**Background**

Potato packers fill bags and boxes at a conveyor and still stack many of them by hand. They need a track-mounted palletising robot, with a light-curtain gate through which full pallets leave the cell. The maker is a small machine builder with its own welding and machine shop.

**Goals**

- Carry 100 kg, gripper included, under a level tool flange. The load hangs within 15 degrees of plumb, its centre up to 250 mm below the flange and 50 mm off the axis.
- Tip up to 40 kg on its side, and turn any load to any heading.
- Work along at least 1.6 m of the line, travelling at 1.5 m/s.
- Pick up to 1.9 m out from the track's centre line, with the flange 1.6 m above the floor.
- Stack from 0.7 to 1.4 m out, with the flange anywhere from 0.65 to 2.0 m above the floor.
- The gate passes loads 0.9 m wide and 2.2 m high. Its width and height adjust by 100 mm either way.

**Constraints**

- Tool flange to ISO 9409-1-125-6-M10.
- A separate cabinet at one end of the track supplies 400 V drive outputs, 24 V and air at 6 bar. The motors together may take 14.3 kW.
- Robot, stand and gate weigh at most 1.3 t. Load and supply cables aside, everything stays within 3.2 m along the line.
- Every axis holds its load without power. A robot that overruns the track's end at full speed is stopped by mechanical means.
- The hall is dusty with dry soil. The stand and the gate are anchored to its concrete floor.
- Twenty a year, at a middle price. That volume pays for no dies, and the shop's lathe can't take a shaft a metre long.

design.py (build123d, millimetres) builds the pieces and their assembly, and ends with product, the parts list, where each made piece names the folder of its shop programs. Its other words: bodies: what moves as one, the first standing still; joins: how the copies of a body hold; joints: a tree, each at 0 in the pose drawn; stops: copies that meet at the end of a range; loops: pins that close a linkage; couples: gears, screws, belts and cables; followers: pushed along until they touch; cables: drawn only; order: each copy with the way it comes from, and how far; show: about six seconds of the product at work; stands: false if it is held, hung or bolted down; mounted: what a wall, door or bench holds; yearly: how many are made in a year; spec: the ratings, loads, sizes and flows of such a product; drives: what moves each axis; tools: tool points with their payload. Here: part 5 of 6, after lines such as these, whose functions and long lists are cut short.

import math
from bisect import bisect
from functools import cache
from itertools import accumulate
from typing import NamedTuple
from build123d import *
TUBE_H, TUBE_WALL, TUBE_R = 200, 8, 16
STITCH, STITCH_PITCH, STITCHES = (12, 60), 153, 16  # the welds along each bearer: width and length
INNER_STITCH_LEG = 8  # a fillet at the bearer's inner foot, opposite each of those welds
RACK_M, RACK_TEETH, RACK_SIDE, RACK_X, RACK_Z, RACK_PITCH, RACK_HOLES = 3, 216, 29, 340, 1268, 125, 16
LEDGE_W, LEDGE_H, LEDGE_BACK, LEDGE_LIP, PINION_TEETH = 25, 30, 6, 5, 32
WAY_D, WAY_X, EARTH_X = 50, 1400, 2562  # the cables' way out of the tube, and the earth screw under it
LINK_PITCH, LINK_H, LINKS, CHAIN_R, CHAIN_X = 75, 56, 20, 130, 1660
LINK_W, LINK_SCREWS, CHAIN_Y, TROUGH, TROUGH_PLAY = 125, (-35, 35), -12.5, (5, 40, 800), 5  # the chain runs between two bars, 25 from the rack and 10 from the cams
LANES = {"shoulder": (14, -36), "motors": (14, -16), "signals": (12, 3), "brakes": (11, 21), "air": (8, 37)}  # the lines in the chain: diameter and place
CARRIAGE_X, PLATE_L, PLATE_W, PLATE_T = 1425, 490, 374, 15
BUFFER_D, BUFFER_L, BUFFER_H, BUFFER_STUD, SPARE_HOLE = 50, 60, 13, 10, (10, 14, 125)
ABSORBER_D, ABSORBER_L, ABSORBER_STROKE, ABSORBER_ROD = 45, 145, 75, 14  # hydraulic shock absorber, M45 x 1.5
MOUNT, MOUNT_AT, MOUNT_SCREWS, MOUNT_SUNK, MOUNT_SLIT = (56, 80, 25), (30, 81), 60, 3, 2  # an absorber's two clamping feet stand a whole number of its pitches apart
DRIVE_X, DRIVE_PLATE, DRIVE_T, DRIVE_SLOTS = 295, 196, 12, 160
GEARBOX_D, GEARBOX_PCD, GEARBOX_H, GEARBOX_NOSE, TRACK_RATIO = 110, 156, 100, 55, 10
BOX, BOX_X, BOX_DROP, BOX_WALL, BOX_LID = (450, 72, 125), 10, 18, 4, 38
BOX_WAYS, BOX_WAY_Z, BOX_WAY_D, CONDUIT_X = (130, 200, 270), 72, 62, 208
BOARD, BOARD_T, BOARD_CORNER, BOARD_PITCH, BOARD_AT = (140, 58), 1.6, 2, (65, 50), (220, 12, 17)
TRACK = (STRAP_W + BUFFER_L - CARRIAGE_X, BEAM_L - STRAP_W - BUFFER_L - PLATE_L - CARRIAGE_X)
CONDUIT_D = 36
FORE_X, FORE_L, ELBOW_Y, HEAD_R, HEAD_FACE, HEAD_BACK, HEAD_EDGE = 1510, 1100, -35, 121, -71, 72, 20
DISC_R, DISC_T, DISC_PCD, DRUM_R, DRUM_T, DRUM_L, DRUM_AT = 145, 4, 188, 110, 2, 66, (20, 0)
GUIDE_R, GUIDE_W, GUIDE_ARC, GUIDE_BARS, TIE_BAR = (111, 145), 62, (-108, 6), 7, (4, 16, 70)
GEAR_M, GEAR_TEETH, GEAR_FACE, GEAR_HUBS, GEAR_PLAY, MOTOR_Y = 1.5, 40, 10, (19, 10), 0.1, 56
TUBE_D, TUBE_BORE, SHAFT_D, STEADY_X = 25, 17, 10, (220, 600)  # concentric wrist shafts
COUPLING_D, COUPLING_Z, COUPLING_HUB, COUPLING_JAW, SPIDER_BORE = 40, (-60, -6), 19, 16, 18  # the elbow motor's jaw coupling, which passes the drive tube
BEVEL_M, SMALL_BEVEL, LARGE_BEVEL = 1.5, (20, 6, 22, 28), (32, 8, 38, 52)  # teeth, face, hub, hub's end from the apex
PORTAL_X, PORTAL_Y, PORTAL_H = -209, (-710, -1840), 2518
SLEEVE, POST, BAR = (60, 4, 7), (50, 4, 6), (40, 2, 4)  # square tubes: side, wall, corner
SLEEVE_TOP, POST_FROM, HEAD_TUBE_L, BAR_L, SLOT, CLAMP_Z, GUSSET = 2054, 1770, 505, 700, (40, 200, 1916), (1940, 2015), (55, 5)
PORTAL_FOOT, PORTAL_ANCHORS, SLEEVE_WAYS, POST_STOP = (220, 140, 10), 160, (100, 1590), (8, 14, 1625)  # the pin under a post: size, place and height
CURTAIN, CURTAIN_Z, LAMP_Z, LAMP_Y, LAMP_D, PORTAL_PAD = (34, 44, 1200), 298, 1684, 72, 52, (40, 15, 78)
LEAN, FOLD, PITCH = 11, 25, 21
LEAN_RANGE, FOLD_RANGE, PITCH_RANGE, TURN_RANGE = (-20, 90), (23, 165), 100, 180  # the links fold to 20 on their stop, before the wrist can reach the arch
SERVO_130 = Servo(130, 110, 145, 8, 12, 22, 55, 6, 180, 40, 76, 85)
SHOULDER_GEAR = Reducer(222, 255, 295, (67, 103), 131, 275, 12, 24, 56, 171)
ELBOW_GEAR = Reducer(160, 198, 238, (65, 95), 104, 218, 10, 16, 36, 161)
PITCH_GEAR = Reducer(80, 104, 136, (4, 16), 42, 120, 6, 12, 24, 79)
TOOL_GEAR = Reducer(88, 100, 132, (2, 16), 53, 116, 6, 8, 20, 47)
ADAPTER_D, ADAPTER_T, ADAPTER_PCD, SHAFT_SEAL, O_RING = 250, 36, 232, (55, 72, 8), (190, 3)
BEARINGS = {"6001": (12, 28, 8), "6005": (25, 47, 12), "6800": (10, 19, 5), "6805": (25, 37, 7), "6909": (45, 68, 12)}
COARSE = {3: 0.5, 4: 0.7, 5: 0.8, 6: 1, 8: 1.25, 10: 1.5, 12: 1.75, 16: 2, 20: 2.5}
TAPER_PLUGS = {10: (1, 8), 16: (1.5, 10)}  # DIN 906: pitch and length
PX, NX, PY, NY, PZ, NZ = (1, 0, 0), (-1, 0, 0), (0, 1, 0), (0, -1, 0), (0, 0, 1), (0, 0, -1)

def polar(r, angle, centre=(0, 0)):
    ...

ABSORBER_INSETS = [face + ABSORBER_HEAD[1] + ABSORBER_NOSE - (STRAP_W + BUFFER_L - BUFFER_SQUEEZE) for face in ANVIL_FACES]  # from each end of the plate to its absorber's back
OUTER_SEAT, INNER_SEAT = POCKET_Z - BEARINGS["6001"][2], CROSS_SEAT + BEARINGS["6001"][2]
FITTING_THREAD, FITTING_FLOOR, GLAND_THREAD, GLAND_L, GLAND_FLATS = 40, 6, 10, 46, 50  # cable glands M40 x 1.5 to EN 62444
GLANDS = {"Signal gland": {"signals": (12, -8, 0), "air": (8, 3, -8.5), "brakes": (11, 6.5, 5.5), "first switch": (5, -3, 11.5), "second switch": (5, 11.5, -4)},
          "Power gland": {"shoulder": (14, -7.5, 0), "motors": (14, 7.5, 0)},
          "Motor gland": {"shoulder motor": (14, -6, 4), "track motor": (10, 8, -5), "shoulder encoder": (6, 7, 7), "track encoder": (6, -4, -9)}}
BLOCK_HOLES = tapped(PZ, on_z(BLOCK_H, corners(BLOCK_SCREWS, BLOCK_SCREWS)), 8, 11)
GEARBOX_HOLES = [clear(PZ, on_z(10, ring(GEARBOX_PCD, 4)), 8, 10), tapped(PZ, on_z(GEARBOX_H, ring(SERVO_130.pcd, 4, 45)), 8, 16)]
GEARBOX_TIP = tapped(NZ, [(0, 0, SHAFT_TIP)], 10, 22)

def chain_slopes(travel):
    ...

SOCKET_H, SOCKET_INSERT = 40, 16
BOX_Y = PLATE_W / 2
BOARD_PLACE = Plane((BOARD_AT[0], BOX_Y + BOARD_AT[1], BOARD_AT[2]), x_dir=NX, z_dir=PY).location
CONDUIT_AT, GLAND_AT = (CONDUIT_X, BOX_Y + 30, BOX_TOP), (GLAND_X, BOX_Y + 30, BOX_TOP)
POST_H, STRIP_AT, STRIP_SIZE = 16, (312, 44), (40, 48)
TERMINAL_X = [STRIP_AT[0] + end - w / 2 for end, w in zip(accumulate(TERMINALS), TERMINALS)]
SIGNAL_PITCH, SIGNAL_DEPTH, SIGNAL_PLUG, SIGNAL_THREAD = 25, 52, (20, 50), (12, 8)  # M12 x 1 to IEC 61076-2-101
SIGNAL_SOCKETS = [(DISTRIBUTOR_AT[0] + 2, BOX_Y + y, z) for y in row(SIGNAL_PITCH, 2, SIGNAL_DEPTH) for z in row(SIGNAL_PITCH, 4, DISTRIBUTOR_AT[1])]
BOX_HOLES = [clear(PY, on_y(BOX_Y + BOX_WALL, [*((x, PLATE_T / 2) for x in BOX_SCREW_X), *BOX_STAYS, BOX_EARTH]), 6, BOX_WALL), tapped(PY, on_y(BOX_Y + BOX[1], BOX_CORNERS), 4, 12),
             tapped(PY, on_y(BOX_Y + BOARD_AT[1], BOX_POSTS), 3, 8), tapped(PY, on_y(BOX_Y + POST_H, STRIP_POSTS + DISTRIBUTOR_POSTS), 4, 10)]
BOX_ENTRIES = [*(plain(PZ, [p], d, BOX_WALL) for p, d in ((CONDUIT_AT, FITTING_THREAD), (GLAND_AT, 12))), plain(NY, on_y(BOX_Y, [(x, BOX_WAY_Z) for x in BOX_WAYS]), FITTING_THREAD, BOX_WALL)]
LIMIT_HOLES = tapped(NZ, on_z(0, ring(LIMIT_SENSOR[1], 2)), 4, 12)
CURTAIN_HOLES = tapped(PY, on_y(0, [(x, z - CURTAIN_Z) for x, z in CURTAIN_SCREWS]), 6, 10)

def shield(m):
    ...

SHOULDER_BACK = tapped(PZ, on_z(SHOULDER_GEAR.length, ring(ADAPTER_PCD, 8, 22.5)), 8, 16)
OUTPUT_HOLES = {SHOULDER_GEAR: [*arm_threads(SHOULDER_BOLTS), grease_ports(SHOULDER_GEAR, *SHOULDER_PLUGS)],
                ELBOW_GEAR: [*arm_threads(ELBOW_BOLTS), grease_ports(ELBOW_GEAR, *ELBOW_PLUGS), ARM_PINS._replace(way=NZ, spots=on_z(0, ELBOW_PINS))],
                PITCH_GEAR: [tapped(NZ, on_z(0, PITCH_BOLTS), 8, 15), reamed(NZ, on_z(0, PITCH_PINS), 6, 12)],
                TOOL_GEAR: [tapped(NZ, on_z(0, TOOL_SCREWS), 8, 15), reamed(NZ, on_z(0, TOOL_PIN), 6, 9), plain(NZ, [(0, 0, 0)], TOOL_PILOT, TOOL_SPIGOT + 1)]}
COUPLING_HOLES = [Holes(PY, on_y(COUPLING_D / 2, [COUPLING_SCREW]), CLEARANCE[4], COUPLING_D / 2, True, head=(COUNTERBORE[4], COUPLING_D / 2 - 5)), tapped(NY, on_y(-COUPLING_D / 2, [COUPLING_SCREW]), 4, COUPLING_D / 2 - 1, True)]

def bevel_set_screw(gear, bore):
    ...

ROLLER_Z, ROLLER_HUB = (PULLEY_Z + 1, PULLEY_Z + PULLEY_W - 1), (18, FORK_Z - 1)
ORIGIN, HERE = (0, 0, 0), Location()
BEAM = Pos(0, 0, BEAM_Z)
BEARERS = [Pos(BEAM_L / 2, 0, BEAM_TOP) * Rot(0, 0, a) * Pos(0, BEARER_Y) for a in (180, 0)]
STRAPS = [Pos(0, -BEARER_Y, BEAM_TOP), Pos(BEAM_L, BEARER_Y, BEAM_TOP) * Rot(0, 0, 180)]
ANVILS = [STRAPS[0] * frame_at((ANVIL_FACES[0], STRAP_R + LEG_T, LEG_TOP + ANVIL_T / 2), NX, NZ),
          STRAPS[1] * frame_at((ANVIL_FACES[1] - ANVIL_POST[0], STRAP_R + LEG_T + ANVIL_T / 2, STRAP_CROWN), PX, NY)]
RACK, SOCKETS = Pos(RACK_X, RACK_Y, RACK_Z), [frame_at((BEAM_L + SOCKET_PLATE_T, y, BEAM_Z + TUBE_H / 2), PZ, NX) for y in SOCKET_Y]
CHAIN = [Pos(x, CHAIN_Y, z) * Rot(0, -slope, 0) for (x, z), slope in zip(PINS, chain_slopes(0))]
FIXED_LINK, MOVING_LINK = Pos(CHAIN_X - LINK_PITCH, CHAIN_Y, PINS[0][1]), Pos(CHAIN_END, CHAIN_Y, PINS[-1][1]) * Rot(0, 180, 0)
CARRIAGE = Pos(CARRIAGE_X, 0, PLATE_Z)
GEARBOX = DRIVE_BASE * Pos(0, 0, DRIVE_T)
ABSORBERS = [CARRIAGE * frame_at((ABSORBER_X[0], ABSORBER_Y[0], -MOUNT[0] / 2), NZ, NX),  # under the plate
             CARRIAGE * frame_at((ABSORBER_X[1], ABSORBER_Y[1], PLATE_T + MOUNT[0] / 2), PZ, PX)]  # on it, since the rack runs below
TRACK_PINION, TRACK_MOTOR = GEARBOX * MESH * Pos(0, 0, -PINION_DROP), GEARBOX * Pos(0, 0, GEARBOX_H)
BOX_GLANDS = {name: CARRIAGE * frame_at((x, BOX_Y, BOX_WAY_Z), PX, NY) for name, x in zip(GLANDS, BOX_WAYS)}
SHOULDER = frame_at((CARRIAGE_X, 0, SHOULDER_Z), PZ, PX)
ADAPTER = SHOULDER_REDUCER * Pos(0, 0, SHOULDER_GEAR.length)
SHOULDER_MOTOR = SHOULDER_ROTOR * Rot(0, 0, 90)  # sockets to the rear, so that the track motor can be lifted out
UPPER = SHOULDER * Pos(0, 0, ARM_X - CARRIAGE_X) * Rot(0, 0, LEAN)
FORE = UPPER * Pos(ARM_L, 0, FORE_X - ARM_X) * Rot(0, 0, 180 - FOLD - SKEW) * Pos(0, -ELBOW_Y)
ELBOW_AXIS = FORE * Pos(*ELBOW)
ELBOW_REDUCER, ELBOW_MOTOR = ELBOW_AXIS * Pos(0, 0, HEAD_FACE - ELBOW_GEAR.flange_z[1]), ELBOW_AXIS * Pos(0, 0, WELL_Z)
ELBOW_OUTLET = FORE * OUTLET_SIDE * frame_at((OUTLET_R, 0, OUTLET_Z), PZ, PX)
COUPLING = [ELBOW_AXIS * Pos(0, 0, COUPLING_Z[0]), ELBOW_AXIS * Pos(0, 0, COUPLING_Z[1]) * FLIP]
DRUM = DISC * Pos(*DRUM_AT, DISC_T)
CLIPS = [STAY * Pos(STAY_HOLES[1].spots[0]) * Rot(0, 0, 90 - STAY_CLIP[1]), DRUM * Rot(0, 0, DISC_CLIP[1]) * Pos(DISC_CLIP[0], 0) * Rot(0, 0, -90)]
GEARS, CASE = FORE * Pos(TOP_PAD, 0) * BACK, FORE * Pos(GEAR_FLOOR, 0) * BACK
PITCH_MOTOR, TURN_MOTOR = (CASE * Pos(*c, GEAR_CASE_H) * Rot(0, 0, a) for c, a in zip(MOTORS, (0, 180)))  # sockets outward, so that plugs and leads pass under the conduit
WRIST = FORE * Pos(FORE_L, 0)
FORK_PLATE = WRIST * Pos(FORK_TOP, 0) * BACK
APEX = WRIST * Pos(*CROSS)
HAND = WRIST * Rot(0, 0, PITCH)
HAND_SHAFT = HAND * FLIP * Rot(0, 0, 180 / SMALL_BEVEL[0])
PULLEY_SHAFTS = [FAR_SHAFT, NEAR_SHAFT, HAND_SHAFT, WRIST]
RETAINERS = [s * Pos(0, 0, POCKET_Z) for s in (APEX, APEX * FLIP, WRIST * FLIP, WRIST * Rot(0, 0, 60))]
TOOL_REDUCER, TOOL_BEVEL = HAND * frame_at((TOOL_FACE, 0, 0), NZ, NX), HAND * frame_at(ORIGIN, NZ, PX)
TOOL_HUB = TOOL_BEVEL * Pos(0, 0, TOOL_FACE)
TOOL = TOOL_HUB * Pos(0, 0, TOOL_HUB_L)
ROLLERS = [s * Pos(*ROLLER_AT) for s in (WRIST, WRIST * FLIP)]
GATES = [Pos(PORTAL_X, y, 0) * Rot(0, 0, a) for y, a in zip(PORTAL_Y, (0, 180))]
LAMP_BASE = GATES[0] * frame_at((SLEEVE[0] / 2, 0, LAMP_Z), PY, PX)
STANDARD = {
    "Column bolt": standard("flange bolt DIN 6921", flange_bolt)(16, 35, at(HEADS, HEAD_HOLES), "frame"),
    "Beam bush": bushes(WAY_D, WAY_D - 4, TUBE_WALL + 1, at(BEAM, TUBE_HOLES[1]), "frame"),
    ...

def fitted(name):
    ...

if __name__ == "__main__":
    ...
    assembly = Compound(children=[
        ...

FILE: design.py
        *fitted("Pinion set screw, thread lock"),  # Pinion set screw, thread lock
        *fitted("Gear set screw, thread lock"),  # Gear set screw, thread lock
        *fitted("Bevel set screw, thread lock"),  # Bevel set screw, thread lock
        *fitted("Gear key"),  # Gear key
        *fitted("Tube key"),  # Tube key
        *fitted("Tube circlip"),  # Tube circlip
        *fitted("Bevel shim"),  # Bevel shim
        *fitted("Tube seal"),  # Tube seal
        *fitted("Cross seal"),  # Cross seal
        *fitted("Steady pin"),  # Steady pin
        *fitted("Quill screw, thread lock"),  # Quill screw, thread lock
        *fitted("Tensioner screw, thread lock"),  # Tensioner screw, thread lock
        *fitted("Wrist plate screw, thread lock"),  # Wrist plate screw, thread lock
        *fitted("Wrist plate dowel"),  # Wrist plate dowel
        *fitted("Fork screw"),  # Fork screw
        *fitted("Fork dowel"),  # Fork dowel
        *fitted("Pitch output screw"),  # Pitch output screw
        *fitted("Pitch output dowel"),  # Pitch output dowel
        *fitted("Trunnion screw"),  # Trunnion screw
        *fitted("Retainer screw"),  # Retainer screw
        *fitted("Pulley key"),  # Pulley key
        *fitted("Pulley washer"),  # Pulley washer
        *fitted("Pulley screw, thread lock"),  # Pulley screw, thread lock
        *fitted("Wrist cover screw"),  # Wrist cover screw
        *fitted("Pitch case screw"),  # Pitch case screw
        *fitted("Tool case screw"),  # Tool case screw
        *fitted("Hand grease plug"),  # Hand grease plug
        *fitted("Tool disc screw"),  # Tool disc screw
        *fitted("Tool dowel"),  # Tool dowel
        *fitted("Gripper bolt"),  # Gripper bolt
        *fitted("Clamp nut"),  # Clamp nut
        *fitted("Clamp screw"),  # Clamp screw
        *fitted("Lintel screw"),  # Lintel screw
        *fitted("Post stop pin"),  # Post stop pin
        *fitted("Cable bush"),  # Cable bush
        *fitted("Curtain screw"),  # Curtain screw
    ])


# ================================================================ the product
BLUE, WHITE, GREY, BLACK, STEEL = "#2f86d6 paint", "#efede8 paint", "#4b4a48 paint", "#1c1c1e plastic", "steel"
S235, ALLOY, CAST_ALLOY, C45, GEAR_STEEL, PAD = "mild steel S235", "aluminium 6061-T6", "aluminium A356", "steel C45", "alloy steel 42CrMo4", "TPU"  # castings come from the foundry solution treated and aged, T6
MADE = {
    "Foot": (S235, BLUE), "Column": (S235, BLUE), "Column head": (S235, BLUE), "Beam pad": (S235, BLUE), "Beam tube": (S235, BLUE), "Rail bearer": (S235, BLUE),
    "Rack ledge": (S235, BLUE), "End plate": (S235, BLUE), "End cover": (S235, BLUE), "Stop strap": (S235, BLUE), "Striker plate": (S235, BLUE), "End cam": (S235, "blackened steel"), "Carriage plate": (S235, BLUE),
    "Pedestal base": (S235, WHITE), "Pedestal shell": (S235, WHITE), "Pedestal web": (S235, WHITE), "Pedestal ring": (S235, WHITE), "Centre rib": (S235, WHITE), "Cross rib": (S235, WHITE),
    "Brace": (S235, WHITE), "Buffer block": (S235, WHITE), "Switch pad": (S235, WHITE), "Tow bracket": (S235, GREY), "Drive plate": (S235, "blackened steel"), "Brake board": ("FR4", "green plastic"),
    "Motor adapter": (ALLOY, "aluminium"), "Switch plate": (S235, "#6d6f6e paint"), "Upper arm": (CAST_ALLOY, WHITE), "Arm cover": ("aluminium 5052-H32", WHITE),
    "Forearm": (CAST_ALLOY, WHITE), "Shoulder stop pad": (PAD, "black rubber"), "Elbow stop pad": (PAD, "black rubber"), "Drum disc": (S235, BLUE), "Cable drum": (S235, BLUE), "Gear plate": (ALLOY, GREY), "Gear case": (ALLOY, GREY),
    "Motor pinion": (GEAR_STEEL, STEEL), "Turn pinion": (GEAR_STEEL, STEEL), "Tube gear": (GEAR_STEEL, STEEL), "Shaft gear": (GEAR_STEEL, STEEL), "Drive tube": ("structural steel S355", STEEL),
    "Drive shaft": (C45, STEEL), "Steady bush": ("acetal (POM)", "white plastic"), "Wrist plate": (ALLOY, "#7a716b paint"), "Bearing quill": (C45, STEEL), "Bearing spacer": (S235, STEEL),
    "Tube retainer": (S235, "zinc steel"), "Wrist fork": (CAST_ALLOY, WHITE), "Cross shaft": (C45, STEEL), "Pitch cross shaft": (C45, STEEL), "Pitch shaft": (C45, STEEL), "Bearing retainer": (S235, "zinc steel"), "Wrist cover": ("aluminium 5052-H32", BLUE), "Trunnion": (C45, STEEL),
    "Wrist housing": (CAST_ALLOY, WHITE), "Tool hub": (C45, STEEL), "Tool disc": ("aluminium 7075-T6", "black anodised aluminium"), "Portal foot": (S235, BLUE), "Portal sleeve": (S235, BLUE),
    "Portal post": (S235, BLUE), "Portal head": (S235, BLUE), "Portal gusset": (S235, BLUE), "Portal bar": (S235, BLUE), "Portal pad": (S235, BLUE), "Lamp plate": (S235, BLUE),
    "Stop leg": (S235, BLUE), "Trough bar": (S235, BLUE), "Pedestal apron": (S235, WHITE), "Conduit bracket": (S235, WHITE), "Drum flange": (S235, BLUE), "Tie bar": (S235, BLUE), "Connector plate": (S235, BLUE),
    "Stop anvil": (S235, BLUE),
}


def threads(*groups):
    return [{"male": False, "d": h.tap, "pitch": h.pitch or COARSE[h.tap], "from": list(p), "to": [a - b * h.thread for a, b in zip(p, h.way)]} for h in groups if h.tap for p in h.spots]


def bought(name, finish, grams, *holes, material="steel"):
    return {"bought": name, "finish": finish, "material": material, "grams": grams, **({"threads": threads(*holes)} if holes else {})}


def stud(d, length, top=ORIGIN, male=True, pitch=1.5):
    """A thread from top down."""
    return {"male": male, "d": d, "pitch": pitch, "from": list(top), "to": [top[0], top[1], top[2] - length]}


def servo(axis, name, kg):
    shares = (("stator", "#262626 paint", 0.58), ("rotor", STEEL, 0.24), ("brake", "#2f7a55 paint", 0.14), ("encoder", "#a8a69f paint", 0.04))
    return {f"{axis} {part}": bought(name, finish, round(1000 * kg * share)) for part, finish, share in shares}


def reducer(axis, gear, rating, kg):
    name = f"cycloidal reducer {gear.ratio}:1, {rating} N m, with main bearings and lip seals"
    return {f"{axis} reducer case": bought(name, WHITE, round(470 * kg), *[SHOULDER_BACK] * (gear is SHOULDER_GEAR)),
            f"{axis} reducer output": bought(name, STEEL, round(500 * kg), *OUTPUT_HOLES[gear]), f"{axis} reducer input": bought(name, STEEL, round(30 * kg))}


GEARBOX_NAME, CHAIN_NAME = f"planetary gearbox {TRACK_RATIO}:1, 200 N m", f"energy chain {LINK_W} x {LINK_H}, pitch {LINK_PITCH}, with end brackets and cable clamps"
GUIDE_NAME, BOX_NAME = "profile rail guide size 35", f"die-cast terminal box {BOX[0]} x {BOX[2]} x {BOX[1] + BOX_LID}, drilled to order"
COUPLING_NAME = f"jaw coupling {COUPLING_D} x {COUPLING_Z[1] - COUPLING_Z[0]}, 17 N m rated and 34 at peak, for 0.2 of offset, keyed clamp hubs with bores of {SERVO_130.shaft}"
ABSORBER_NAME = f"hydraulic emergency shock absorber M{ABSORBER_D} x 1.5, stroke {ABSORBER_STROKE}, 1300 J a stroke, with return spring, orifices for 530 kg at 1.5 m/s"
PIECES = {
    **{name: {"folder": name.lower().replace(" ", "_"), "material": material, "finish": finish} for name, (material, finish) in MADE.items()},
    **{name: {"bought": part.bought, "finish": "zinc steel" if part.bought[:7] == "ISO4017" or name == "Fork screw" else "blackened steel"} for name, part in STANDARD.items()},
    "Track buffer": {**bought(STANDARD["Track buffer"].bought, "black rubber", 200, material="TPU"), "threads": [stud(10, BUFFER_STUD)]},
    "Shock absorber body": {**bought(ABSORBER_NAME, "blackened steel", 1340), "threads": [stud(ABSORBER_D, ABSORBER_L, (0, 0, ABSORBER_L))]}, "Shock absorber rod": bought(ABSORBER_NAME, "blackened steel", 250),
    "Absorber foot": {**bought(f"slit foot mount M{ABSORBER_D} x 1.5, one of a matched pair", "blackened steel", 500), "threads": [stud(ABSORBER_D, MOUNT[2], (0, 0, MOUNT[2] / 2), False)]},
    **{name: {**bought(STANDARD[name].bought, "blackened steel", grams), "threads": [stud(m, TAPER_PLUGS[m][1], pitch=TAPER_PLUGS[m][0])]}
       for name, m, grams in (("Grease plug", 16, 12), ("Gear grease plug", 10, 4), ("Hand grease plug", 10, 4))},
    "Signal plug": {**bought(STANDARD["Signal plug"].bought, BLACK, 30, material="PBT-GF30"), "threads": [stud(*SIGNAL_THREAD, (0, 0, SIGNAL_THREAD[1]), False, 1)]},
    "Bevel shim": bought(STANDARD["Bevel shim"].bought, STEEL, 0.2), "Stitch weld": bought(f"MAG weld of wire G3Si1, {STITCH[1]} long", BLUE, 25),
    "Inner stitch weld": bought(f"MAG fillet weld of wire G3Si1, leg {INNER_STITCH_LEG}, {STITCH[1]} long", BLUE, 16),
    **{name: bought(STANDARD[name].bought, "black rubber", grams, material="rubber FKM") for name, grams in (("Shaft seal", 26), ("Tube seal", 9), ("Cross seal", 2))},

    **{name: {**bought(STANDARD[name].bought, BLACK, 75, material="PA6"), "threads": [stud(FITTING_THREAD, GLAND_THREAD)]} for name in GLANDS},
    **{name: bought(STANDARD[name].bought, "blackened steel", grams) for name, grams in (("Elbow hub pin", 18), ("Post stop pin", 15), ("Pinion washer", 64), ("Drive plate washer", 17))},
    "Tube circlip": {**bought(STANDARD["Tube circlip"].bought, "blackened steel", 1.9, material="spring steel"), "flexible": True},
    **{name: bought(STANDARD[name].bought, BLACK, grams, material="PA6") for name, grams in (("Cable bush", 1), ("Beam bush", 4), ("Lead clip", 0.6))},
    "Conduit fitting": {**bought(STANDARD["Conduit fitting"].bought, BLACK, 30, material="PA6"), "threads": [stud(FITTING_THREAD, 8)]},
    "Cable gland": {"bought": STANDARD["Cable gland"].bought, "finish": BLACK}, "Clamp nut": {"bought": STANDARD["Clamp nut"].bought, "finish": BLUE},
    "Earth lug": bought(STANDARD["Earth lug"].bought, "brass", 3, material="copper"),
    "Column bolt": {**bought(STANDARD["Column bolt"].bought, "zinc steel", 120), "threads": [stud(16, 35, pitch=2)]},
    **{name: bought(STANDARD[name].bought, STEEL, grams) for name, grams in (("Pulley key", 1.4), ("Tube key", 1.4), ("Gear key", 1))},
    **{name: bought(STANDARD[name].bought, "zinc steel", grams) for name, grams in (("Pulley washer", 2.2), ("Box spacer", 2.6))},
    "Rail": bought(GUIDE_NAME, "#5a554f paint", 16000), "Guide block": bought(GUIDE_NAME, "#8d8d8a paint", 1200, BLOCK_HOLES),
    "Rack": bought("hardened rack, module 3, 29 x 29", "blackened steel", 11500), "Track pinion": bought("hardened pinion, module 3, 32 teeth, recessed for an end washer", STEEL, 1650),
    "Base connector": bought("heavy-duty bulkhead connector 24B, 690 V: modules of 4 x 70 A, 12 x 40 A and 12 x 10 A, with earth", BLUE, 520, material="aluminium"),
    "Signal connector": bought("heavy-duty bulkhead connector 24B: six screened modules of 8 poles, 12 x 10 A, and an air module", BLUE, 480, material="aluminium"),
    **{name: bought(CHAIN_NAME, "#3a3a3a plastic", 175, material="PA6-GF30") for name in ("Chain fixed end", "Chain link", "Chain moving end")},
    "Track gearbox case": bought(GEARBOX_NAME, GREY, 4600, *GEARBOX_HOLES), "Track gearbox output": bought(GEARBOX_NAME, STEEL, 3000, GEARBOX_TIP), "Track gearbox input": bought(GEARBOX_NAME, STEEL, 500),
    **servo("Track", "AC servo motor 400 V 2 kW 6.4 N m 3000 rpm with 24 V brake 12 N m and absolute encoder", 9.5),
    **servo("Shoulder", "AC servo motor 400 V 7 kW 28 N m 2500 rpm with 24 V brake 45 N m and absolute encoder", 27),
    **servo("Elbow", "AC servo motor 400 V 3.8 kW 12 N m 3000 rpm with 24 V brake 16 N m and absolute encoder", 12),
    **servo("Pitch", "AC servo motor 400 V 0.75 kW 2.4 N m 3000 rpm with oil seal, 24 V brake 3.2 N m and absolute encoder", 3.6),
    **servo("Turn", "AC servo motor 400 V 0.75 kW 2.4 N m 3000 rpm with oil seal, 24 V brake 3.2 N m and absolute encoder", 3.6),
    **reducer("Shoulder", SHOULDER_GEAR, 3900, 44), **reducer("Elbow", ELBOW_GEAR, 1600, 22), **reducer("Pitch", PITCH_GEAR, 200, 3.0), **reducer("Tool", TOOL_GEAR, 120, 3.8),
    "Track limit switch": bought("inductive safety switch 24 V, flush, sensing range 5", BLACK, 40, LIMIT_HOLES, material="PBT-GF30"), "Shoulder home switch": bought("inductive proximity switch 24 V", BLACK, 160, material="PBT-GF30"),
    "Coupling hub": bought(COUPLING_NAME, "aluminium", 55, *COUPLING_HOLES, material="aluminium"), "Coupling spider": bought(COUPLING_NAME, "red plastic", 8, material="TPU"),
    "Gripper outlet": bought("outlet block with an M12 socket 24 V and a self-sealing air coupling for hose 8", BLACK, 110, material="PBT-GF30"),
    "Junction box": {**bought(BOX_NAME, "#c9cdd2 paint", 1500, material="aluminium"), "threads": threads(*BOX_HOLES, *(h._replace(tap=h.d, thread=h.depth, pitch=1.5) for h in BOX_ENTRIES))},
    "Junction box lid": bought("lid for the " + BOX_NAME, "#c9cdd2 paint", 1000, material="aluminium"),
    "Terminal strip": bought("plug-in terminal strip 800 V: 3 x 57 A, 12 x 24 A, three four-way earths, five two-level 16 A", "grey plastic", 300, material="PA6"),
    "Signal distributor": {**bought("screened distributor with eight M12 sockets", BLACK, 260, material="PBT-GF30"),
                           "threads": [{"male": True, "d": SIGNAL_THREAD[0], "pitch": 1, "from": [x, y, z], "to": [x + SIGNAL_THREAD[1], y, z]} for x, y, z in SIGNAL_SOCKETS]},
    "Adapter O-ring": {"bought": f"ORING {O_RING[0]}x{O_RING[1]}"},
    "Conduit clip": bought("conduit holder 36", BLACK, 25, material="PA6"), "Elbow cable chain": bought(f"cable chain 62 x 33, {GUIDE_BARS} links", BLACK, 210, material="PA6-GF30"),
    **{f"{name} bearing {ring_}": bought("ball bearing {}-2RS, {} x {} x {}".format(size, *BEARINGS[size]), STEEL, round(grams * share, 1))
       for name, size, grams in (("Tube", "6005", 80), ("Quill", "6805", 22), ("Shaft", "6800", 5), ("Cross", "6001", 22), ("Support", "6909", 130)) for ring_, share in (("outer", 0.7), ("inner", 0.3))},
    "Tube bevel gear": bought("hardened mitre gear, module 1.5, 32 teeth, bore 25 with keyway", STEEL, 180, bevel_set_screw(LARGE_BEVEL, TUBE_D)),
    "Pitch bevel gear": bought("hardened mitre gear, module 1.5, 32 teeth, bore 10 with keyway", STEEL, 95, bevel_set_screw(LARGE_BEVEL, SHAFT_D)),
    "Turn bevel gear": bought("hardened mitre gear, module 1.5, 20 teeth, bore 10 with keyway", STEEL, 35, bevel_set_screw(SMALL_BEVEL, SHAFT_D)),
    "Small pulley": bought("timing pulley HTD 5M, 20 teeth", "aluminium", 30, material="aluminium"), "Large pulley": bought("timing pulley HTD 5M, 30 teeth", "aluminium", 80, material="aluminium"),
    "Wrist belt": bought("toothed belt HTD 355-5M, 15 wide", "black rubber", 21, material="rubber CR"),
    **{f"Tensioner {part}": bought("eccentric tensioner roller 30 x 17 on sealed ball bearings", STEEL, grams) for part, grams in (("hub", 35), ("roller", 55))},
    "Muting lamp": {**bought("yellow muting lamp 24 V 3 W, M22", "#d9bd22 plastic", 90, material="PC"), "threads": [stud(22, 14)]},
    "Lamp nut": {**bought("lock nut M22 x 1.5", BLACK, 4, material="PA6"), "threads": [stud(22, 6, (0, 0, 6), False)]},
    "Light curtain": bought("safety light curtain 24 V, 1200 high, sender or receiver", "brass", 2200, CURTAIN_HOLES, material="aluminium"),
}


def of(name, *numbers):
    return [f"{name}-{k}" for k in numbers or (1,)]


def one(*names):
    return [f"{name}-1" for name in names]


def every(name, count=None):
    return of(name, *range(1, (count or len(STANDARD[name].places)) + 1))


def motor(axis):
    return one(f"{axis} stator", f"{axis} brake", f"{axis} encoder")


def unit(axis):
    return one(f"{axis} reducer case", f"{axis} reducer output", f"{axis} reducer input")


def point(place, p=ORIGIN):
    return [round(v, 3) for v in (place * Pos(*p)).position]


def way(place, d=PZ):
    return [round(v, 6) for v in ((place * Pos(*d)).position - place.position).normalized()]


CROSS_SHAFTS = ["Pitch cross shaft-1", *every("Cross shaft", 2)]
ABSORBER_RODS = ("near absorber", "far absorber")
BODIES = {
    "frame": one("Beam tube"),
    "carriage": [*every("Guide block", 4), *motor("Track"), *motor("Shoulder"), *every("Cross rib", 2), *every("Brace", 2), *every("Track limit switch", 2), *every("Shoulder stop pad", 2),
                 *every("Shock absorber body", 2), *every("Absorber foot", 4), *one(
        "Carriage plate", "Pedestal base", "Pedestal shell", "Pedestal web", "Pedestal ring", "Centre rib", "Switch pad", "Tow bracket", "Chain moving end", "Drive plate", "Track gearbox case", "Pedestal apron", "Buffer block",
        "Junction box", "Junction box lid", "Terminal strip", "Signal distributor", "Brake board", "Shoulder reducer case", "Motor adapter", "Adapter O-ring", "Switch plate", "Shoulder home switch")],
    "upper arm": [*one("Upper arm", "Shoulder reducer output", "Elbow reducer output", "Conduit bracket", "Conduit clip"), *every("Arm cover", 2), *every("Elbow stop pad", 2)],
    "forearm": [*motor("Elbow"), *motor("Pitch"), *motor("Turn"), *every("Tube bearing outer", 2), *every("Cross bearing outer", 7), *every("Bearing retainer", 4), *every("Wrist belt", 2),
                *every("Wrist cover", 2), *every("Tensioner hub", 2), "Conduit clip-2",
                *one("Forearm", "Elbow reducer case", "Gripper outlet", "Drum disc", "Cable drum", "Drum flange", "Tie bar", "Elbow cable chain", "Gear plate", "Gear case", "Wrist plate",
                     "Bearing quill", "Quill bearing outer", "Tube retainer", "Wrist fork", "Trunnion", "Support bearing inner", "Pitch reducer output")],
    "hand": one("Wrist housing", "Support bearing outer", "Pitch reducer case", "Tool reducer case"),
    "tool": one("Tool reducer output", "Tool hub", "Tool disc"),
    "track pinion": one("Track gearbox output", "Track pinion"),
    "track rotor": one("Track rotor", "Track gearbox input"),
    "shoulder rotor": one("Shoulder rotor", "Shoulder reducer input"),
    "elbow rotor": [*one("Elbow rotor", "Coupling spider", "Elbow reducer input"), *every("Coupling hub", 2)],
    "pitch rotor": one("Pitch rotor", "Motor pinion"),
    "turn rotor": one("Turn rotor", "Turn pinion"),
    "drive tube": [*one("Drive tube", "Tube gear", "Tube bevel gear", "Quill bearing inner", "Bearing spacer"), *every("Tube bearing inner", 2), *every("Shaft bearing outer", 2)],
    "drive shaft": [*one("Drive shaft", "Shaft gear", "Turn bevel gear"), *every("Shaft bearing inner", 2), *every("Steady bush", 2)],
    "pitch cross shaft": [*one("Pitch cross shaft", "Pitch bevel gear", "Small pulley"), *of("Cross bearing inner", 1, 2)],
    "turn cross shaft": ["Cross shaft-1", "Turn bevel gear-2", "Small pulley-2", *of("Cross bearing inner", 3, 4)],
    "hand cross shaft": ["Cross shaft-2", "Turn bevel gear-3", "Large pulley-1", *of("Cross bearing inner", 5, 6)],
    "pitch input": [*one("Pitch shaft", "Pitch reducer input"), "Large pulley-2", "Cross bearing inner-7"],
    "tool input": ["Tool reducer input-1", "Turn bevel gear-4"],
    "pitch tensioner": ["Tensioner roller-1"],
    "turn tensioner": ["Tensioner roller-2"],
    **{name: [f"Shock absorber rod-{k}"] for k, name in enumerate(ABSORBER_RODS, 1)},
    **{f"link {k + 1}": [f"Chain link-{k + 1}"] for k in range(LINKS)},
}
for name, part in STANDARD.items():
    for copy, body in zip(every(name), part.bodies if isinstance(part.bodies, list) else [part.bodies] * len(part.places)):
        BODIES[body].append(copy)


def hinge(name, on, place, axis=PZ, moves=None, **more):
    return {"name": name, "type": "hinge", "on": on, "moves": moves or name, "at": point(place), "axis": way(place, axis), **more}


SLOPES = [0, *chain_slopes(0)]
LINK_BEND = math.degrees(2 * math.asin(LINK_PITCH / 2 / CHAIN_R))
JOINTS = [
    {"name": "track", "type": "slide", "on": "frame", "moves": "carriage", "at": point(CARRIAGE, (PLATE_L / 2, 0, 0)), "axis": list(PX), "range": list(TRACK)},
    hinge("shoulder", "carriage", SHOULDER, moves="upper arm", range=[a - LEAN for a in LEAN_RANGE]),
    hinge("elbow", "upper arm", ELBOW_AXIS * Pos(0, 0, HEAD_FACE), moves="forearm", range=[FOLD - a for a in FOLD_RANGE[::-1]]),
    hinge("wrist pitch", "forearm", WRIST, moves="hand", range=[-PITCH_RANGE - PITCH, PITCH_RANGE - PITCH]),
    hinge("tool turn", "hand", TOOL_HUB, moves="tool", range=[-TURN_RANGE, TURN_RANGE]),
    hinge("track pinion", "carriage", GEARBOX), hinge("track rotor", "carriage", TRACK_MOTOR), hinge("shoulder rotor", "carriage", SHOULDER_MOTOR), hinge("elbow rotor", "forearm", ELBOW_MOTOR),
    hinge("pitch rotor", "forearm", PITCH_MOTOR), hinge("turn rotor", "forearm", TURN_MOTOR), hinge("drive tube", "forearm", CASE), hinge("drive shaft", "forearm", CASE),
    hinge("pitch cross shaft", "forearm", APEX * Pos(0, 0, OUTER_SEAT)), hinge("turn cross shaft", "forearm", APEX * Pos(0, 0, -OUTER_SEAT)),
    hinge("hand cross shaft", "hand", WRIST * Pos(0, 0, -OUTER_SEAT)), hinge("pitch input", "forearm", WRIST * Pos(0, 0, OUTER_SEAT)), hinge("tool input", "hand", TOOL_HUB),
    *(hinge(f"{axis} tensioner", "forearm", place * Pos(0, 0, sum(ROLLER_Z) / 2)) for axis, place in zip(("pitch", "turn"), ROLLERS)),
    *({"name": name, "type": "slide", "on": "carriage", "moves": name, "at": point(place, (0, 0, ABSORBER_L)), "axis": way(place), "range": [-ABSORBER_STROKE, 0]} for name, place in zip(ABSORBER_RODS, ABSORBERS)),
    *(hinge(f"link {k + 1}", f"link {k}" if k else "frame", CHAIN[k], NY, limp=True, range=[round(v + SLOPES[k] - SLOPES[k + 1], 2) for v in (0, LINK_BEND)]) for k in range(LINKS)),
]


def couple(follows, drive, between, ratio=None, **more):
    return {"follows": follows, "drive": drive, "between": between, **({"ratio": ratio} if ratio else {}), **more}


COUPLES = [
    couple("track pinion", "track", one("Track pinion", "Rack"), math.degrees(2 / (RACK_M * PINION_TEETH))),
    couple("track rotor", "track pinion", one("Track gearbox input", "Track gearbox output"), TRACK_RATIO, unit=True),
    couple("shoulder rotor", "shoulder", one("Shoulder reducer input", "Shoulder reducer output"), SHOULDER_GEAR.ratio, unit=True),
    couple("elbow rotor", "elbow", one("Elbow reducer input", "Elbow reducer output"), -ELBOW_GEAR.ratio, unit=True),
    couple("pitch input", "wrist pitch", one("Pitch reducer input", "Pitch reducer case"), -PITCH_GEAR.ratio, unit=True),
    couple("pitch cross shaft", "pitch input", ["Small pulley-1", "Large pulley-2"], belt="Wrist belt-1"),
    couple("pitch tensioner", "pitch input", ["Tensioner roller-1", "Large pulley-2"], belt="Wrist belt-1", crossed=True),
    couple("drive tube", "pitch cross shaft", one("Tube bevel gear", "Pitch bevel gear"), -1),
    couple("pitch rotor", "drive tube", one("Motor pinion", "Tube gear"), -1),
    couple("tool input", "tool turn", one("Tool reducer input", "Tool reducer output"), TOOL_GEAR.ratio, unit=True),
    couple("hand cross shaft", "tool input", of("Turn bevel gear", 3, 4), 1),
    couple("turn cross shaft", "hand cross shaft", ["Small pulley-2", "Large pulley-1"], belt="Wrist belt-2"),
    couple("turn tensioner", "hand cross shaft", ["Tensioner roller-2", "Large pulley-1"], belt="Wrist belt-2", crossed=True),
    couple("drive shaft", "turn cross shaft", of("Turn bevel gear", 1, 2), 1),
    couple("turn rotor", "drive shaft", one("Turn pinion", "Shaft gear"), -1),
]


def join(kind, first, *others):
    return [[first, other, kind] for other in others]


# The welds are MAG fillets; only the stitches along the bearers are drawn
JOINS = [
    *(j for k in (1, 2) for j in (
        *join("weld", f"Column-{k}", f"Foot-{k}", f"Column head-{k}"), *join("weld", "Beam tube-1", f"Beam pad-{k}", f"Rail bearer-{k}", f"End plate-{k}", f"Trough bar-{k}"),
        *join("weld", "Pedestal web-1", f"Cross rib-{k}", f"Brace-{k}"), *join("weld", "Pedestal shell-1", f"Cross rib-{k}", f"Brace-{k}"), *join("weld", "Pedestal apron-1", f"Cross rib-{k}"),
        *join("weld", f"Portal sleeve-{k}", f"Portal foot-{k}"), *join("weld", f"Portal post-{k}", f"Portal head-{k}", f"Portal gusset-{k}"),
        *join("press", "Drive shaft-1", f"Steady pin-{k}", f"Shaft bearing inner-{k}"), *join("press", "Drive tube-1", f"Shaft bearing outer-{k}", f"Tube bearing inner-{k}"),
        *join("press", f"Pedestal dowel-{k}", "Carriage plate-1"), *join("press", f"Gear plate dowel-{k}", "Forearm-1"), *join("press", f"Gear case dowel-{k}", "Gear plate-1"),
        *join("press", f"Wrist plate dowel-{k}", "Forearm-1"), *join("press", "Wrist fork-1", f"Fork dowel-{k}"), *join("press", "Portal sleeve-1", f"Cable bush-{k}"),
        *join("weld", f"Stop strap-{k}", f"Striker plate-{k}", f"Stop leg-{k}"), *join("weld", f"Stop leg-{k}", f"Striker plate-{k}", f"Stop anvil-{k}"),
        *join("press", f"Elbow hub pin-{k}", "Upper arm-1", "Elbow reducer output-1"), *join("press", f"Portal sleeve-{k}", f"Post stop pin-{k}"))),
    *join("clamp", "Coupling hub-1", "Elbow reducer input-1"), *join("clamp", "Coupling hub-2", "Elbow rotor-1"), *join("press", "Rail bearer-2", *every("Rail pin")),
    *join("press", "Gear plate-1", "Tube seal-1"), *join("press", "Wrist fork-1", *of("Cross seal", 1, 2)), *join("press", "Trunnion-1", "Cross seal-3"),
    *join("press", "Wrist fork-1", "Pitch output dowel-1"), *join("press", "Pitch reducer output-1", "Pitch output dowel-2"),
    *join("weld", "Pedestal web-1", *one("Pedestal base", "Pedestal ring", "Centre rib")), *join("weld", "Pedestal shell-1", *one("Pedestal base", "Pedestal web", "Pedestal ring", "Switch pad", "Pedestal apron", "Buffer block")),
    *join("weld", "Pedestal base-1", *one("Pedestal apron", "Buffer block")), *([f"Rail bearer-{k // STITCHES + 1}", f"Stitch weld-{k + 1}", "weld"] for k in range(2 * STITCHES)),
    *([steel, f"Inner stitch weld-{k + 1}", "weld"] for k in range(2 * STITCHES) for steel in (f"Rail bearer-{k // STITCHES + 1}", "Beam tube-1")),
    *join("weld", "Rail bearer-2", "Rack ledge-1"), *join("weld", "Portal sleeve-1", "Portal pad-1", "Lamp plate-1"), *join("weld", "Drum disc-1", "Cable drum-1", "Tie bar-1"), *join("weld", "Cable drum-1", "Drum flange-1"),
    *join("press", "Motor adapter-1", "Shaft seal-1"), *join("press", "Tool hub-1", "Tool dowel-1"), *join("press", "Wrist housing-1", "Support bearing outer-1"),
    *join("press", "Trunnion-1", "Support bearing inner-1", *of("Cross bearing outer", 5, 6)), *join("press", "Wrist fork-1", *of("Cross bearing outer", 1, 2, 3, 4, 7)),
    *join("press", "Bearing quill-1", "Tube bearing outer-2", "Quill bearing outer-1"), *join("press", "Drive tube-1", "Quill bearing inner-1"), *join("press", "Pitch shaft-1", "Cross bearing inner-7"),
    *join("press", "Beam tube-1", "Beam bush-1"), *join("press", "Carriage plate-1", *every("Absorber pin")),
    *([tube, nut_, "weld"] for tube, nut_ in zip((*of("Portal sleeve", 1, 1, 2, 2), *every("Portal head", 2)), every("Clamp nut"))),
    *(j for k, shaft in enumerate(CROSS_SHAFTS, 1) for j in join("press", shaft, *of("Cross bearing inner", 2 * k - 1, 2 * k))),
]


def put(names, place=None, d=PZ, travel=0, **more):
    names = names if isinstance(names, list) else [names]
    return {"put": names, **({"from": way(place, d), "travel": travel} if place else {}), **more}


def fit(*names, only=None, travel=None):
    """Steps for standard parts, each along its own axis."""
    steps = []
    for name in names:
        part, lots = STANDARD[name], {}
        for k, place in enumerate(part.places, 1):
            if not only or k in only:
                lots.setdefault(tuple(round(v, 4) + 0 for v in way(place)), []).append(k)
        steps += [put(of(name, *ks), part.places[ks[0] - 1], PZ, travel or part.travel) for ks in lots.values()]
    return steps


def group(name, *steps):
    return {"group": name, "steps": list(steps)}


def rings(name, k):
    return [f"{name} bearing outer-{k}", f"{name} bearing inner-{k}"]


def whole(axis):
    return [*motor(axis), f"{axis} rotor-1"]


def cross_shaft(k):
    place = PULLEY_SHAFTS[k - 1]
    return group(f"cross shaft {k}", put(CROSS_SHAFTS[k - 1]), put(rings("Cross", 2 * k - 1), place, NZ, 50), put(rings("Cross", 2 * k), place, PZ, 35), *fit("Pulley key", "Gear key", only=[k]))


def retain(k):
    return [put(f"Bearing retainer-{k}", RETAINERS[k - 1], PZ, 40), *fit("Retainer screw", only=range(3 * k - 2, 3 * k + 1))]


def coupling_half(k):
    return [put(f"Coupling hub-{k}", COUPLING[k - 1], PZ, 60), *fit("Coupling screw", only=[k])]


def stop(k):
    return [group(f"stop {k}", put(f"Stop leg-{k}"), put(f"Stop anvil-{k}", ANVILS[k - 1], PY, 30), put(f"Stop strap-{k}", HERE, PZ, 30), put(f"Striker plate-{k}", STRAPS[k - 1], PX, 30)), put(f"@stop {k}", HERE, PZ, 140),
            *fit("Strap screw", only=[2 * k - 1, 2 * k]), *fit("Stop leg screw", only=range(4 * k - 3, 4 * k + 1))]


def absorber(k):
    """It is pushed against its pins, and turned in its feet until its head stands at the right place; their screws then lock it."""
    place = ABSORBERS[k - 1]
    return [group(f"absorber {k}", put([f"Shock absorber body-{k}", f"Shock absorber rod-{k}"]), *(put(foot, place, NZ, ABSORBER_L) for foot in of("Absorber foot", 2 * k, 2 * k - 1))),
            put(f"@absorber {k}", place, PZ, ABSORBER_INSETS[k - 1] + 10), *fit("Absorber screw, thread lock", only=range(4 * k - 3, 4 * k + 1))]


def gate(k):
    extras = [put("Portal pad-1", GATES[0], PY, 30), put("Lamp plate-1", LAMP_BASE, PZ, 30)] * (k == 1)
    return [group(f"gate {k}", put(f"Portal foot-{k}"), put(f"Portal sleeve-{k}", HERE, PZ, 50), *fit("Clamp nut", only=[2 * k - 1, 2 * k]), *extras, *fit("Post stop pin", only=[k])),
            put(f"@gate {k}", HERE, PZ, 60), put(f"Light curtain-{k}", GATES[k - 1], NY, 80),
            group(f"post {k}", put(f"Portal post-{k}"), put(f"Portal head-{k}", HERE, PZ, 50), put(f"Portal gusset-{k}", HERE, PX, 50), *fit("Clamp nut", only=[k + 4]))]


ORDER = [
    put(every("Foot", 2)), put(every("Column", 2), HERE, PZ, 50), put(every("Column head", 2), HERE, PZ, 50),
    group("beam", put("Beam tube-1"), put(every("Beam pad", 2), HERE, NZ, 50), put(every("Rail bearer", 2), HERE, PZ, 50),
          *(put(of("Inner stitch weld", *range(k * STITCHES + 1, (k + 1) * STITCHES + 1)), bearer, NY, 20) for k, bearer in enumerate(BEARERS)), put("Rack ledge-1", HERE, PZ, 80),
          *(put(of("Stitch weld", *range(k * STITCHES + 1, (k + 1) * STITCHES + 1)), bearer, PY, 20) for k, bearer in enumerate(BEARERS)),
          put(every("Trough bar", 2), HERE, PZ, 110), put("End plate-1", HERE, NX, 50), put("End plate-2", HERE, PX, 50)),
    put("@beam", HERE, PZ, 100), *fit("Column bolt", "Beam bush"), *fit("Earth lug", only=[1]), *fit("Earth screw"),
    group("connectors", put("Connector plate-1"), put(one("Base connector", "Signal connector"), HERE, PX, 50), *fit("Socket screw")),
    put("End cover-1", HERE, NX, 30), put("@connectors", HERE, PX, 30), *fit("End cover screw"),
    # The bearers' tops are ground and the ledge's step is milled after welding. The rear rail is pushed against its pins; the front rail and the rack are gauged from it.
    *fit("Rail pin"), put(every("Rail", 2), HERE, PZ, 50), *fit("Rail screw"), put(every("End cam", 2), HERE, PZ, 50), *fit("Cam screw"), put("Rack-1", HERE, PZ, 60), *fit("Rack screw"), *stop(2),
    group("chain", put("Chain fixed end-1"), *(put(link, in_place="opened") for link in (*every("Chain link", LINKS), "Chain moving end-1"))), put("@chain", HERE, PZ, 150), *fit("Chain anchor screw"),
    group("pedestal", put("Pedestal base-1"), put("Pedestal web-1", HERE, PZ, 30), put("Pedestal ring-1", HERE, NX, 30), put("Centre rib-1", HERE, NX, 80), put("Buffer block-1", HERE, PX, 30),
          put(every("Cross rib", 2), HERE, NX, 80), put(every("Brace", 2), HERE, NX, 80), put("Pedestal apron-1", HERE, NX, 30), put("Pedestal shell-1", HERE, PZ, 700), put("Switch pad-1", HERE, NX, 30)),
    group("carriage plate", put("Carriage plate-1"), *fit("Pedestal dowel", "Absorber pin"), put(every("Track limit switch", 2), HERE, NZ, 50), *fit("Limit switch screw", "Lead clip", "Lead clip screw, thread lock"), *absorber(1)),
    # The blocks are screwed on while they stand on their rails, and the pedestal then goes on from above.
    put(every("Guide block", 4), HERE, NX, 2000), put("@carriage plate", path=[[0, 0, 70], [0, -450, 0]]), *fit("Block screw, thread lock"), *absorber(2),
    put("Tow bracket-1", HERE, NX, 110), *fit("Tow bracket screw, thread lock", "Chain tow screw, thread lock"),
    put("@pedestal", HERE, PZ, 250), put(every("Pedestal screw"), path=[[0, 0, 70], [PLATE_L, 0, 0]]), *fit("Track buffer"), put(every("Shoulder stop pad", 2), HERE, NX, 70),
    *fit("Shoulder pad screw, thread lock"), *stop(1),
    group("track drive", put(one("Track gearbox case", "Track gearbox output", "Track gearbox input")), put("Track pinion-1", HERE, NZ, 60), put("Pinion washer-1", HERE, NZ, 20), *fit("Pinion end screw, thread lock"),
          put("Drive plate-1", HERE, NZ, 130), *fit("Gearbox screw"), put(whole("Track"), HERE, PZ, 70), *fit("Track motor screw")),
    put("@track drive", HERE, PZ, 800), *fit("Drive plate washer", "Drive plate screw"),
    group("junction box", put("Junction box-1"), *fit(*GLANDS, "Cable gland", "Conduit fitting")),
    *fit("Box spacer"), put("@junction box", HERE, PY, 80), *fit("Earth lug", only=[2]), *fit("Box screw, thread lock", "Carriage earth screw"),
    put("Brake board-1", HERE, PY, 100), *fit("Board screw"), put(one("Terminal strip", "Signal distributor"), HERE, PY, 90), *fit("Strip screw", "Distributor screw", "Signal plug"),
    put("Junction box lid-1", HERE, PY, 50), *fit("Lid screw"),
    group("adapter", put("Motor adapter-1"), *fit("Shaft seal"), put("Adapter O-ring-1", ADAPTER, NZ, 20)),
    group("shoulder gear", put(unit("Shoulder")), put("@adapter", ADAPTER, PZ, 30), *fit("Adapter screw")),
    put("@shoulder gear", HERE, NX, 150), *fit("Shoulder case screw"), put(whole("Shoulder"), HERE, PX, 450), *fit("Shoulder motor screw"),
    put("Switch plate-1", HERE, NX, 30), *fit("Switch plate screw, thread lock"), put("Shoulder home switch-1", HERE, NX, 30), *fit("Shoulder switch screw"),
    group("upper arm", put("Upper arm-1"), put(every("Arm cover", 2), UPPER, PZ, 30), *fit("Arm cover screw", "Grease plug", "Shoulder target"), put("Conduit bracket-1", UPPER, PZ, 30), put("Conduit clip-1", CLIPS[0], PZ, 30),
          put(every("Elbow stop pad", 2), UPPER, PZ, 40), *fit("Bracket screw, thread lock", "Clip screw, thread lock", "Elbow pad screw, thread lock", "Elbow hub pin")),
    put("@upper arm", HERE, NX, 120), *fit("Shoulder hub screw", "Shoulder hub bolt"),
    # the wrist, on the bench
    group("tool gear", put(unit("Tool")), put("Turn bevel gear-4", TOOL_BEVEL, NZ, 30), *fit("Bevel set screw, thread lock", only=[4])),
    group("hand", put("Wrist housing-1"), put(rings("Support", 1), HAND, NZ, 30), put("@tool gear", HAND, PX, 140), *fit("Tool case screw"),
          put(unit("Pitch"), HAND, PZ, 50), *fit("Pitch case screw", "Hand grease plug")),
    cross_shaft(1), cross_shaft(2), cross_shaft(3),
    group("trunnion", put("Trunnion-1"), *fit("Cross seal", only=[3]), put("@cross shaft 3", HAND_SHAFT, PZ, 80), *retain(3), put("Turn bevel gear-3", HAND_SHAFT, NZ, 30), *fit("Bevel set screw, thread lock", only=[3])),
    group("pitch shaft", put("Pitch shaft-1"), put(rings("Cross", 7), WRIST, PZ, 35), *fit("Pulley key", only=[4, 5])),
    group("wrist", put("Wrist fork-1"), *fit("Cross seal", only=[1, 2]), *fit("Gear grease plug", only=[3, 4]), put("@hand", WRIST, PX, 160), *fit("Pitch output dowel", "Pitch output screw"), put("@trunnion", WRIST, NZ, 110), *fit("Trunnion screw"),
          put("@pitch shaft", WRIST, PZ, 80), *retain(4), put("@cross shaft 1", WRIST, PZ, 100), *retain(1),
          put("Pitch bevel gear-1", path=[[-28 * v for v in way(WRIST)], [90 * v for v in way(WRIST, NX)]]), *fit("Bevel set screw, thread lock", only=[5], travel=60),
          put("@cross shaft 2", WRIST, NZ, 100), *retain(2),
          put("Turn bevel gear-2", path=[[19 * v for v in way(WRIST)], [90 * v for v in way(WRIST, NX)]]), *fit("Bevel set screw, thread lock", only=[2], travel=60),
          put(["Small pulley-1", "Large pulley-2"], WRIST, PZ, 40), put(["Small pulley-2", "Large pulley-1"], WRIST, NZ, 40), *fit("Pulley washer", "Pulley screw, thread lock"),
          put(every("Wrist belt", 2), in_place="wound"),  # a belt is slack until its roller is in, and is lifted over the pulleys' flanges
          *(put([f"Tensioner hub-{k}", f"Tensioner roller-{k}"], place, PZ, 35) for k, place in enumerate(ROLLERS, 1)), *fit("Tensioner screw, thread lock"),
          put("Wrist cover-1", WRIST, PZ, 20), put("Wrist cover-2", WRIST, NZ, 20), *fit("Wrist cover screw", "Fork dowel")),
    # the forearm, on the bench
    group("gear plate", put("Gear plate-1"), *fit("Gear case dowel")),
    group("wrist plate", put("Wrist plate-1"), put("Bearing quill-1", FORK_PLATE, PZ, 30)),
    group("drive tube", put("Drive tube-1"), put("Tube circlip-2", FORE, PX, 140), put(rings("Quill", 1), FORE, PX, 130), put("Bearing spacer-1", FORE, PX, 120), put(rings("Tube", 2), FORE, PX, 50)),
    # The shim is chosen with a depth gauge, from the wrist plate's face to the bearing in the tube's end, so that the turn bevel gear stands at its mounting distance within 0.05.
    group("drive shaft", put("Drive shaft-1"), put("Steady bush-1", FORE, NX, 450), put("Steady bush-2", FORE, PX, 400), *fit("Steady pin"), put(rings("Shaft", 2), FORE, PX, 40),
          put("Bevel shim-1", FORE, PX, 40), *fit("Gear key", only=[5]), put("Turn bevel gear-1", FORE, PX, 40), *fit("Bevel set screw, thread lock", only=[1])),
    *(group(f"{axis} motor", put(whole(axis)), put(pinion, CASE, NZ, 45), *fit("Pinion set screw, thread lock", only=[k])) for k, axis, pinion in ((1, "Pitch", "Motor pinion-1"), (2, "Turn", "Turn pinion-1"))),
    group("elbow motor", put(whole("Elbow")), *coupling_half(2)), group("elbow gear", put(unit("Elbow")), *coupling_half(1), put("Coupling spider-1", FORE, PZ, 30)),
    group("drum", put("Drum disc-1"), put(one("Cable drum", "Tie bar"), DRUM, PZ, 30), put("Drum flange-1", DRUM, PZ, 30)),
    # The joints that hold grease get flange sealant: gear case to gear plate, both wrist motors to the case, and fork to wrist plate.
    group("forearm", put("Forearm-1"), *fit("Gear plate dowel", "Wrist plate dowel"), put("@gear plate", GEARS, PZ, 40), *fit("Gear plate screw"), put("@wrist plate", FORE, PX, 40), *fit("Wrist plate screw, thread lock"),
          put("@drive tube", FORE, PX, 1150), put("Tube retainer-1", FORE, PX, 40), *fit("Quill screw, thread lock"), *fit("Tube key", only=[2]), put("Tube bevel gear-1", FORE, PX, 50),
          put("Tube seal-1", CASE, PZ, 60), put("Tube circlip-1", CASE, PZ, 50), put(rings("Tube", 1), CASE, PZ, 50), *fit("Tube key", only=[1]), put("Tube gear-1", CASE, PZ, 40),
          *fit("Gear set screw, thread lock", only=[1, 3]), put("@drive shaft", FORE, PX, 1200), put(rings("Shaft", 1), CASE, PZ, 40),
          *fit("Gear key", only=[4]), put("Shaft gear-1", CASE, PZ, 40), *fit("Gear set screw, thread lock", only=[2]), put("Gear case-1", CASE, PZ, 70), *fit("Gear case screw"),
          put("@Pitch motor", CASE, PZ, 70), put("@Turn motor", CASE, PZ, 70), *fit("Wrist motor screw"), *fit("Gear grease plug", only=[1, 2]),
          put("@elbow gear", FORE, NZ, 120), *fit("Elbow case screw"), put("@drum", FORE, PZ, 30), *fit("Drum screw, thread lock"), put("Conduit clip-2", FORE, PZ, 80), *fit("Drum clip screw, thread lock"),
          put("Elbow cable chain-1", FORE, PZ, 80), *fit("Elbow chain screw, thread lock"), put("@elbow motor", FORE, PZ, 220), *fit("Elbow motor screw"), put("Gripper outlet-1", ELBOW_OUTLET, PZ, 40), *fit("Outlet screw"),
          put("@wrist", FORE, PX, 70), *fit("Fork screw")),
    put("@forearm", HERE, PX, 150), *fit("Elbow hub screw", "Elbow hub bolt"),
    put("Tool hub-1", TOOL, PZ, 30), *fit("Tool dowel"), put("Tool disc-1", TOOL, PZ, 30), *fit("Tool disc screw", "Gripper bolt"),
    # the portal
    *gate(1), *gate(2), *fit("Curtain screw", "Cable bush"),
    group("lintel", put("Portal bar-1"), put("@post 1", HERE, PY, 300), put("@post 2", HERE, NY, 300), *fit("Lintel screw")),
    put("@lintel", HERE, PZ, 320), *fit("Clamp screw"), put("Muting lamp-1", HERE, NX, 30), put("Lamp nut-1", HERE, PX, 30),
]


def via(body, place, *stations):
    """Points of a cable's way, each with its heading, in the coordinates of place."""
    return [[body, point(place, p), way(place, d)] for p, d in stations]


def cable(d, finish, *ways):
    return {"d": d, "finish": finish, "through": [station for stretch in ways for station in stretch]}


ORANGE, GREEN, AIR, LEAD, EARTH = "#e2622b rubber", "#6f9a45 rubber", "#3b7fd0 plastic", "#6c6a68 rubber", "green-yellow plastic"

PORTAL_WAYS, CURTAIN_TOP = [z + PORTAL_FOOT[2] for z in SLEEVE_WAYS], CURTAIN_Z + CURTAIN[2]


def through_corner(gate, x, sense):
    """Up a post of the portal and into the lintel, or the other way."""
    top = PORTAL_H - POST[0] / 2
    stations = [((x, 0, POST_FROM), (0, 0, sense)), ((x / 2, 2, top - 24), (0, 0, sense)), ((x / 2, -24, top), (0, -sense, 0))]
    return via("frame", gate, *stations[::sense])


def entry(line):
    """A line's gland, and its diameter and place there."""
    return next((BOX_GLANDS[name], *lines[line]) for name, lines in GLANDS.items() if line in lines)


def through_gland(line, inward):
    place, _, *spot = entry(line)
    return via("carriage", place, *[((*spot, z), NZ if inward else PZ) for z in (GLAND_L, -GLAND_THREAD)][::1 if inward else -1])


def in_box(*stations):
    """Stations in the junction box, with their depth from its back."""
    return via("carriage", CARRIAGE * Pos(0, BOX_Y), *stations)


def back(stations):
    """The same way, the other way round."""
    return [[body, spot, [-v for v in heading]] for body, spot, heading in stations[::-1]]


def to_strip(k, side=1):
    """Into a terminal of the strip, from above or from below."""
    x, y, z = TERMINAL_X[k], POST_H + STRIP_SIZE[0] - 8, STRIP_AT[1] + side * STRIP_SIZE[1] / 2
    return in_box(((x - 30, y + 6, z + side * 13), PX), ((x, y, z), (1, 0, -side)))


def to_distributor(k, aside=0):
    """Into the tail of a plug."""
    x, y, z = SIGNAL_SOCKETS[k]
    return via("carriage", CARRIAGE, *(((x + SIGNAL_PLUG[1] + far, y, z + aside), NX) for far in (4, 0)))


def on_board(x, y):
    """Out of a plug on the brake board."""
    return via("carriage", CARRIAGE * BOARD_PLACE, ((x, y, BOARD_T + 9), PZ), ((x, y, 22), PZ))


def trunk(line, finish, socket, spot, place, end):
    """From a base connector through the beam, the energy chain with its two clamps, and a gland, into the junction box."""
    (d, lane), (sx, sy), (dx, dy), (gland_, _, gx, gz) = LANES[line], spot, place, entry(line)
    x, z = gland_.position.X - CARRIAGE_X + gx, BOX_WAY_Z + gz
    return cable(d, finish,
                 via("frame", SOCKETS[socket], ((sx, sy, -SOCKET_INSERT), PZ), ((sx, sy, 80), PZ)),
                 via("frame", BEAM * Pos(0, CHAIN_Y), ((WAY_X + 90, dy, 90 + dx), NX), ((WAY_X + dx, dy, TUBE_H - 18), PZ), ((WAY_X + dx, dy, TUBE_H - 2), PZ), ((WAY_X + 45, dy, TUBE_H + 43 - dx), PX)),
                 via("frame", FIXED_LINK, ((0, lane, 0), PX), ((LINK_PITCH / 2, lane, 0), PX)),
                 *(via(f"link {k + 1}", CHAIN[k], ((LINK_PITCH / 2, lane, 0), PX)) for k in range(LINKS)),
                 via("carriage", MOVING_LINK, ((LINK_PITCH / 2, lane, 0), PX), ((LINK_PITCH + 4, lane, 0), PX)),
                 via("carriage", CARRIAGE, ((DRIVE_X + 85, 0.6 * lane - 52, 135), (-0.6, -1, -0.1)), ((DRIVE_X + 15, 0.6 * lane - 108, 120), NX), ((x, lane - 25, z), PY)),
                 through_gland(line, True), end)


def to_floor(socket, y):
    """Out of a base connector, and down."""
    return via("frame", SOCKETS[socket], ((0, y, -SOCKET_H), NZ), ((-70, y, -SOCKET_H - 65), NX), ((-400, y, -SOCKET_H - 45), NX))


def plug(m, side):
    """The mouth of a motor's power or encoder socket."""
    return -m.side / 2 - 18, side * m.side / 6, m.length - shield(m) - 22


def around_drum(lane, r):
    return via("forearm", DRUM, *(((*polar(r, a), lane), (*polar(1, a - 90), 0)) for a in range(GUIDE_ARC[1], GUIDE_ARC[0] - 1, -19)))


def to_motor(place, m, side):
    x, y, z = plug(m, side)
    return via("forearm", place, ((x - 12, y, z), PX), ((x, y, z), PX))


def off_drum(angle, z):
    """Out of the small chain, and down past the disc's rim."""
    return via("forearm", DRUM, ((*polar(DISC_R + 22, angle), z), (*polar(1, angle - 50), -0.4)))


def over_motors(x, z):
    """Across the two wrist motors, close to their flanks."""
    return via("forearm", FORE, ((x + 25, -130, z), (-1, 0.8, 0)), ((x, -MOTOR_Y, z), PY), ((x, 2 * MOTOR_Y - 10, z), PY), ((x - 55, 165, z - 25), (-1, 0, -0.4)))


def conduit(a=0, b=0):
    """A free loop over the shoulder, then a bow in the plane of the drum, beside the wrist motors' sweep; as the arm unfolds, 330 of it wind on to the drum. a and b: a cable's place in it."""
    middle = CONDUIT_D / 2 + 14
    through = lambda body, clip: via(body, clip * Pos(0, a, b), ((-14, 0, middle), PX), ((14, 0, middle), PX))
    return [*via("carriage", CARRIAGE * Pos(*CONDUIT_AT) * Pos(b, -a), ((0, 0, FITTING_FLOOR), PZ), ((0, 0, 60), PZ), *SHOULDER_LOOP), *through("upper arm", CLIPS[0]),
            *(s for spot, heading in ELBOW_BOW for s in via("upper arm", UPPER * Pos(*spot) * Rot(0, 0, heading), ((0, a, b), PX))), *through("forearm", CLIPS[1])]
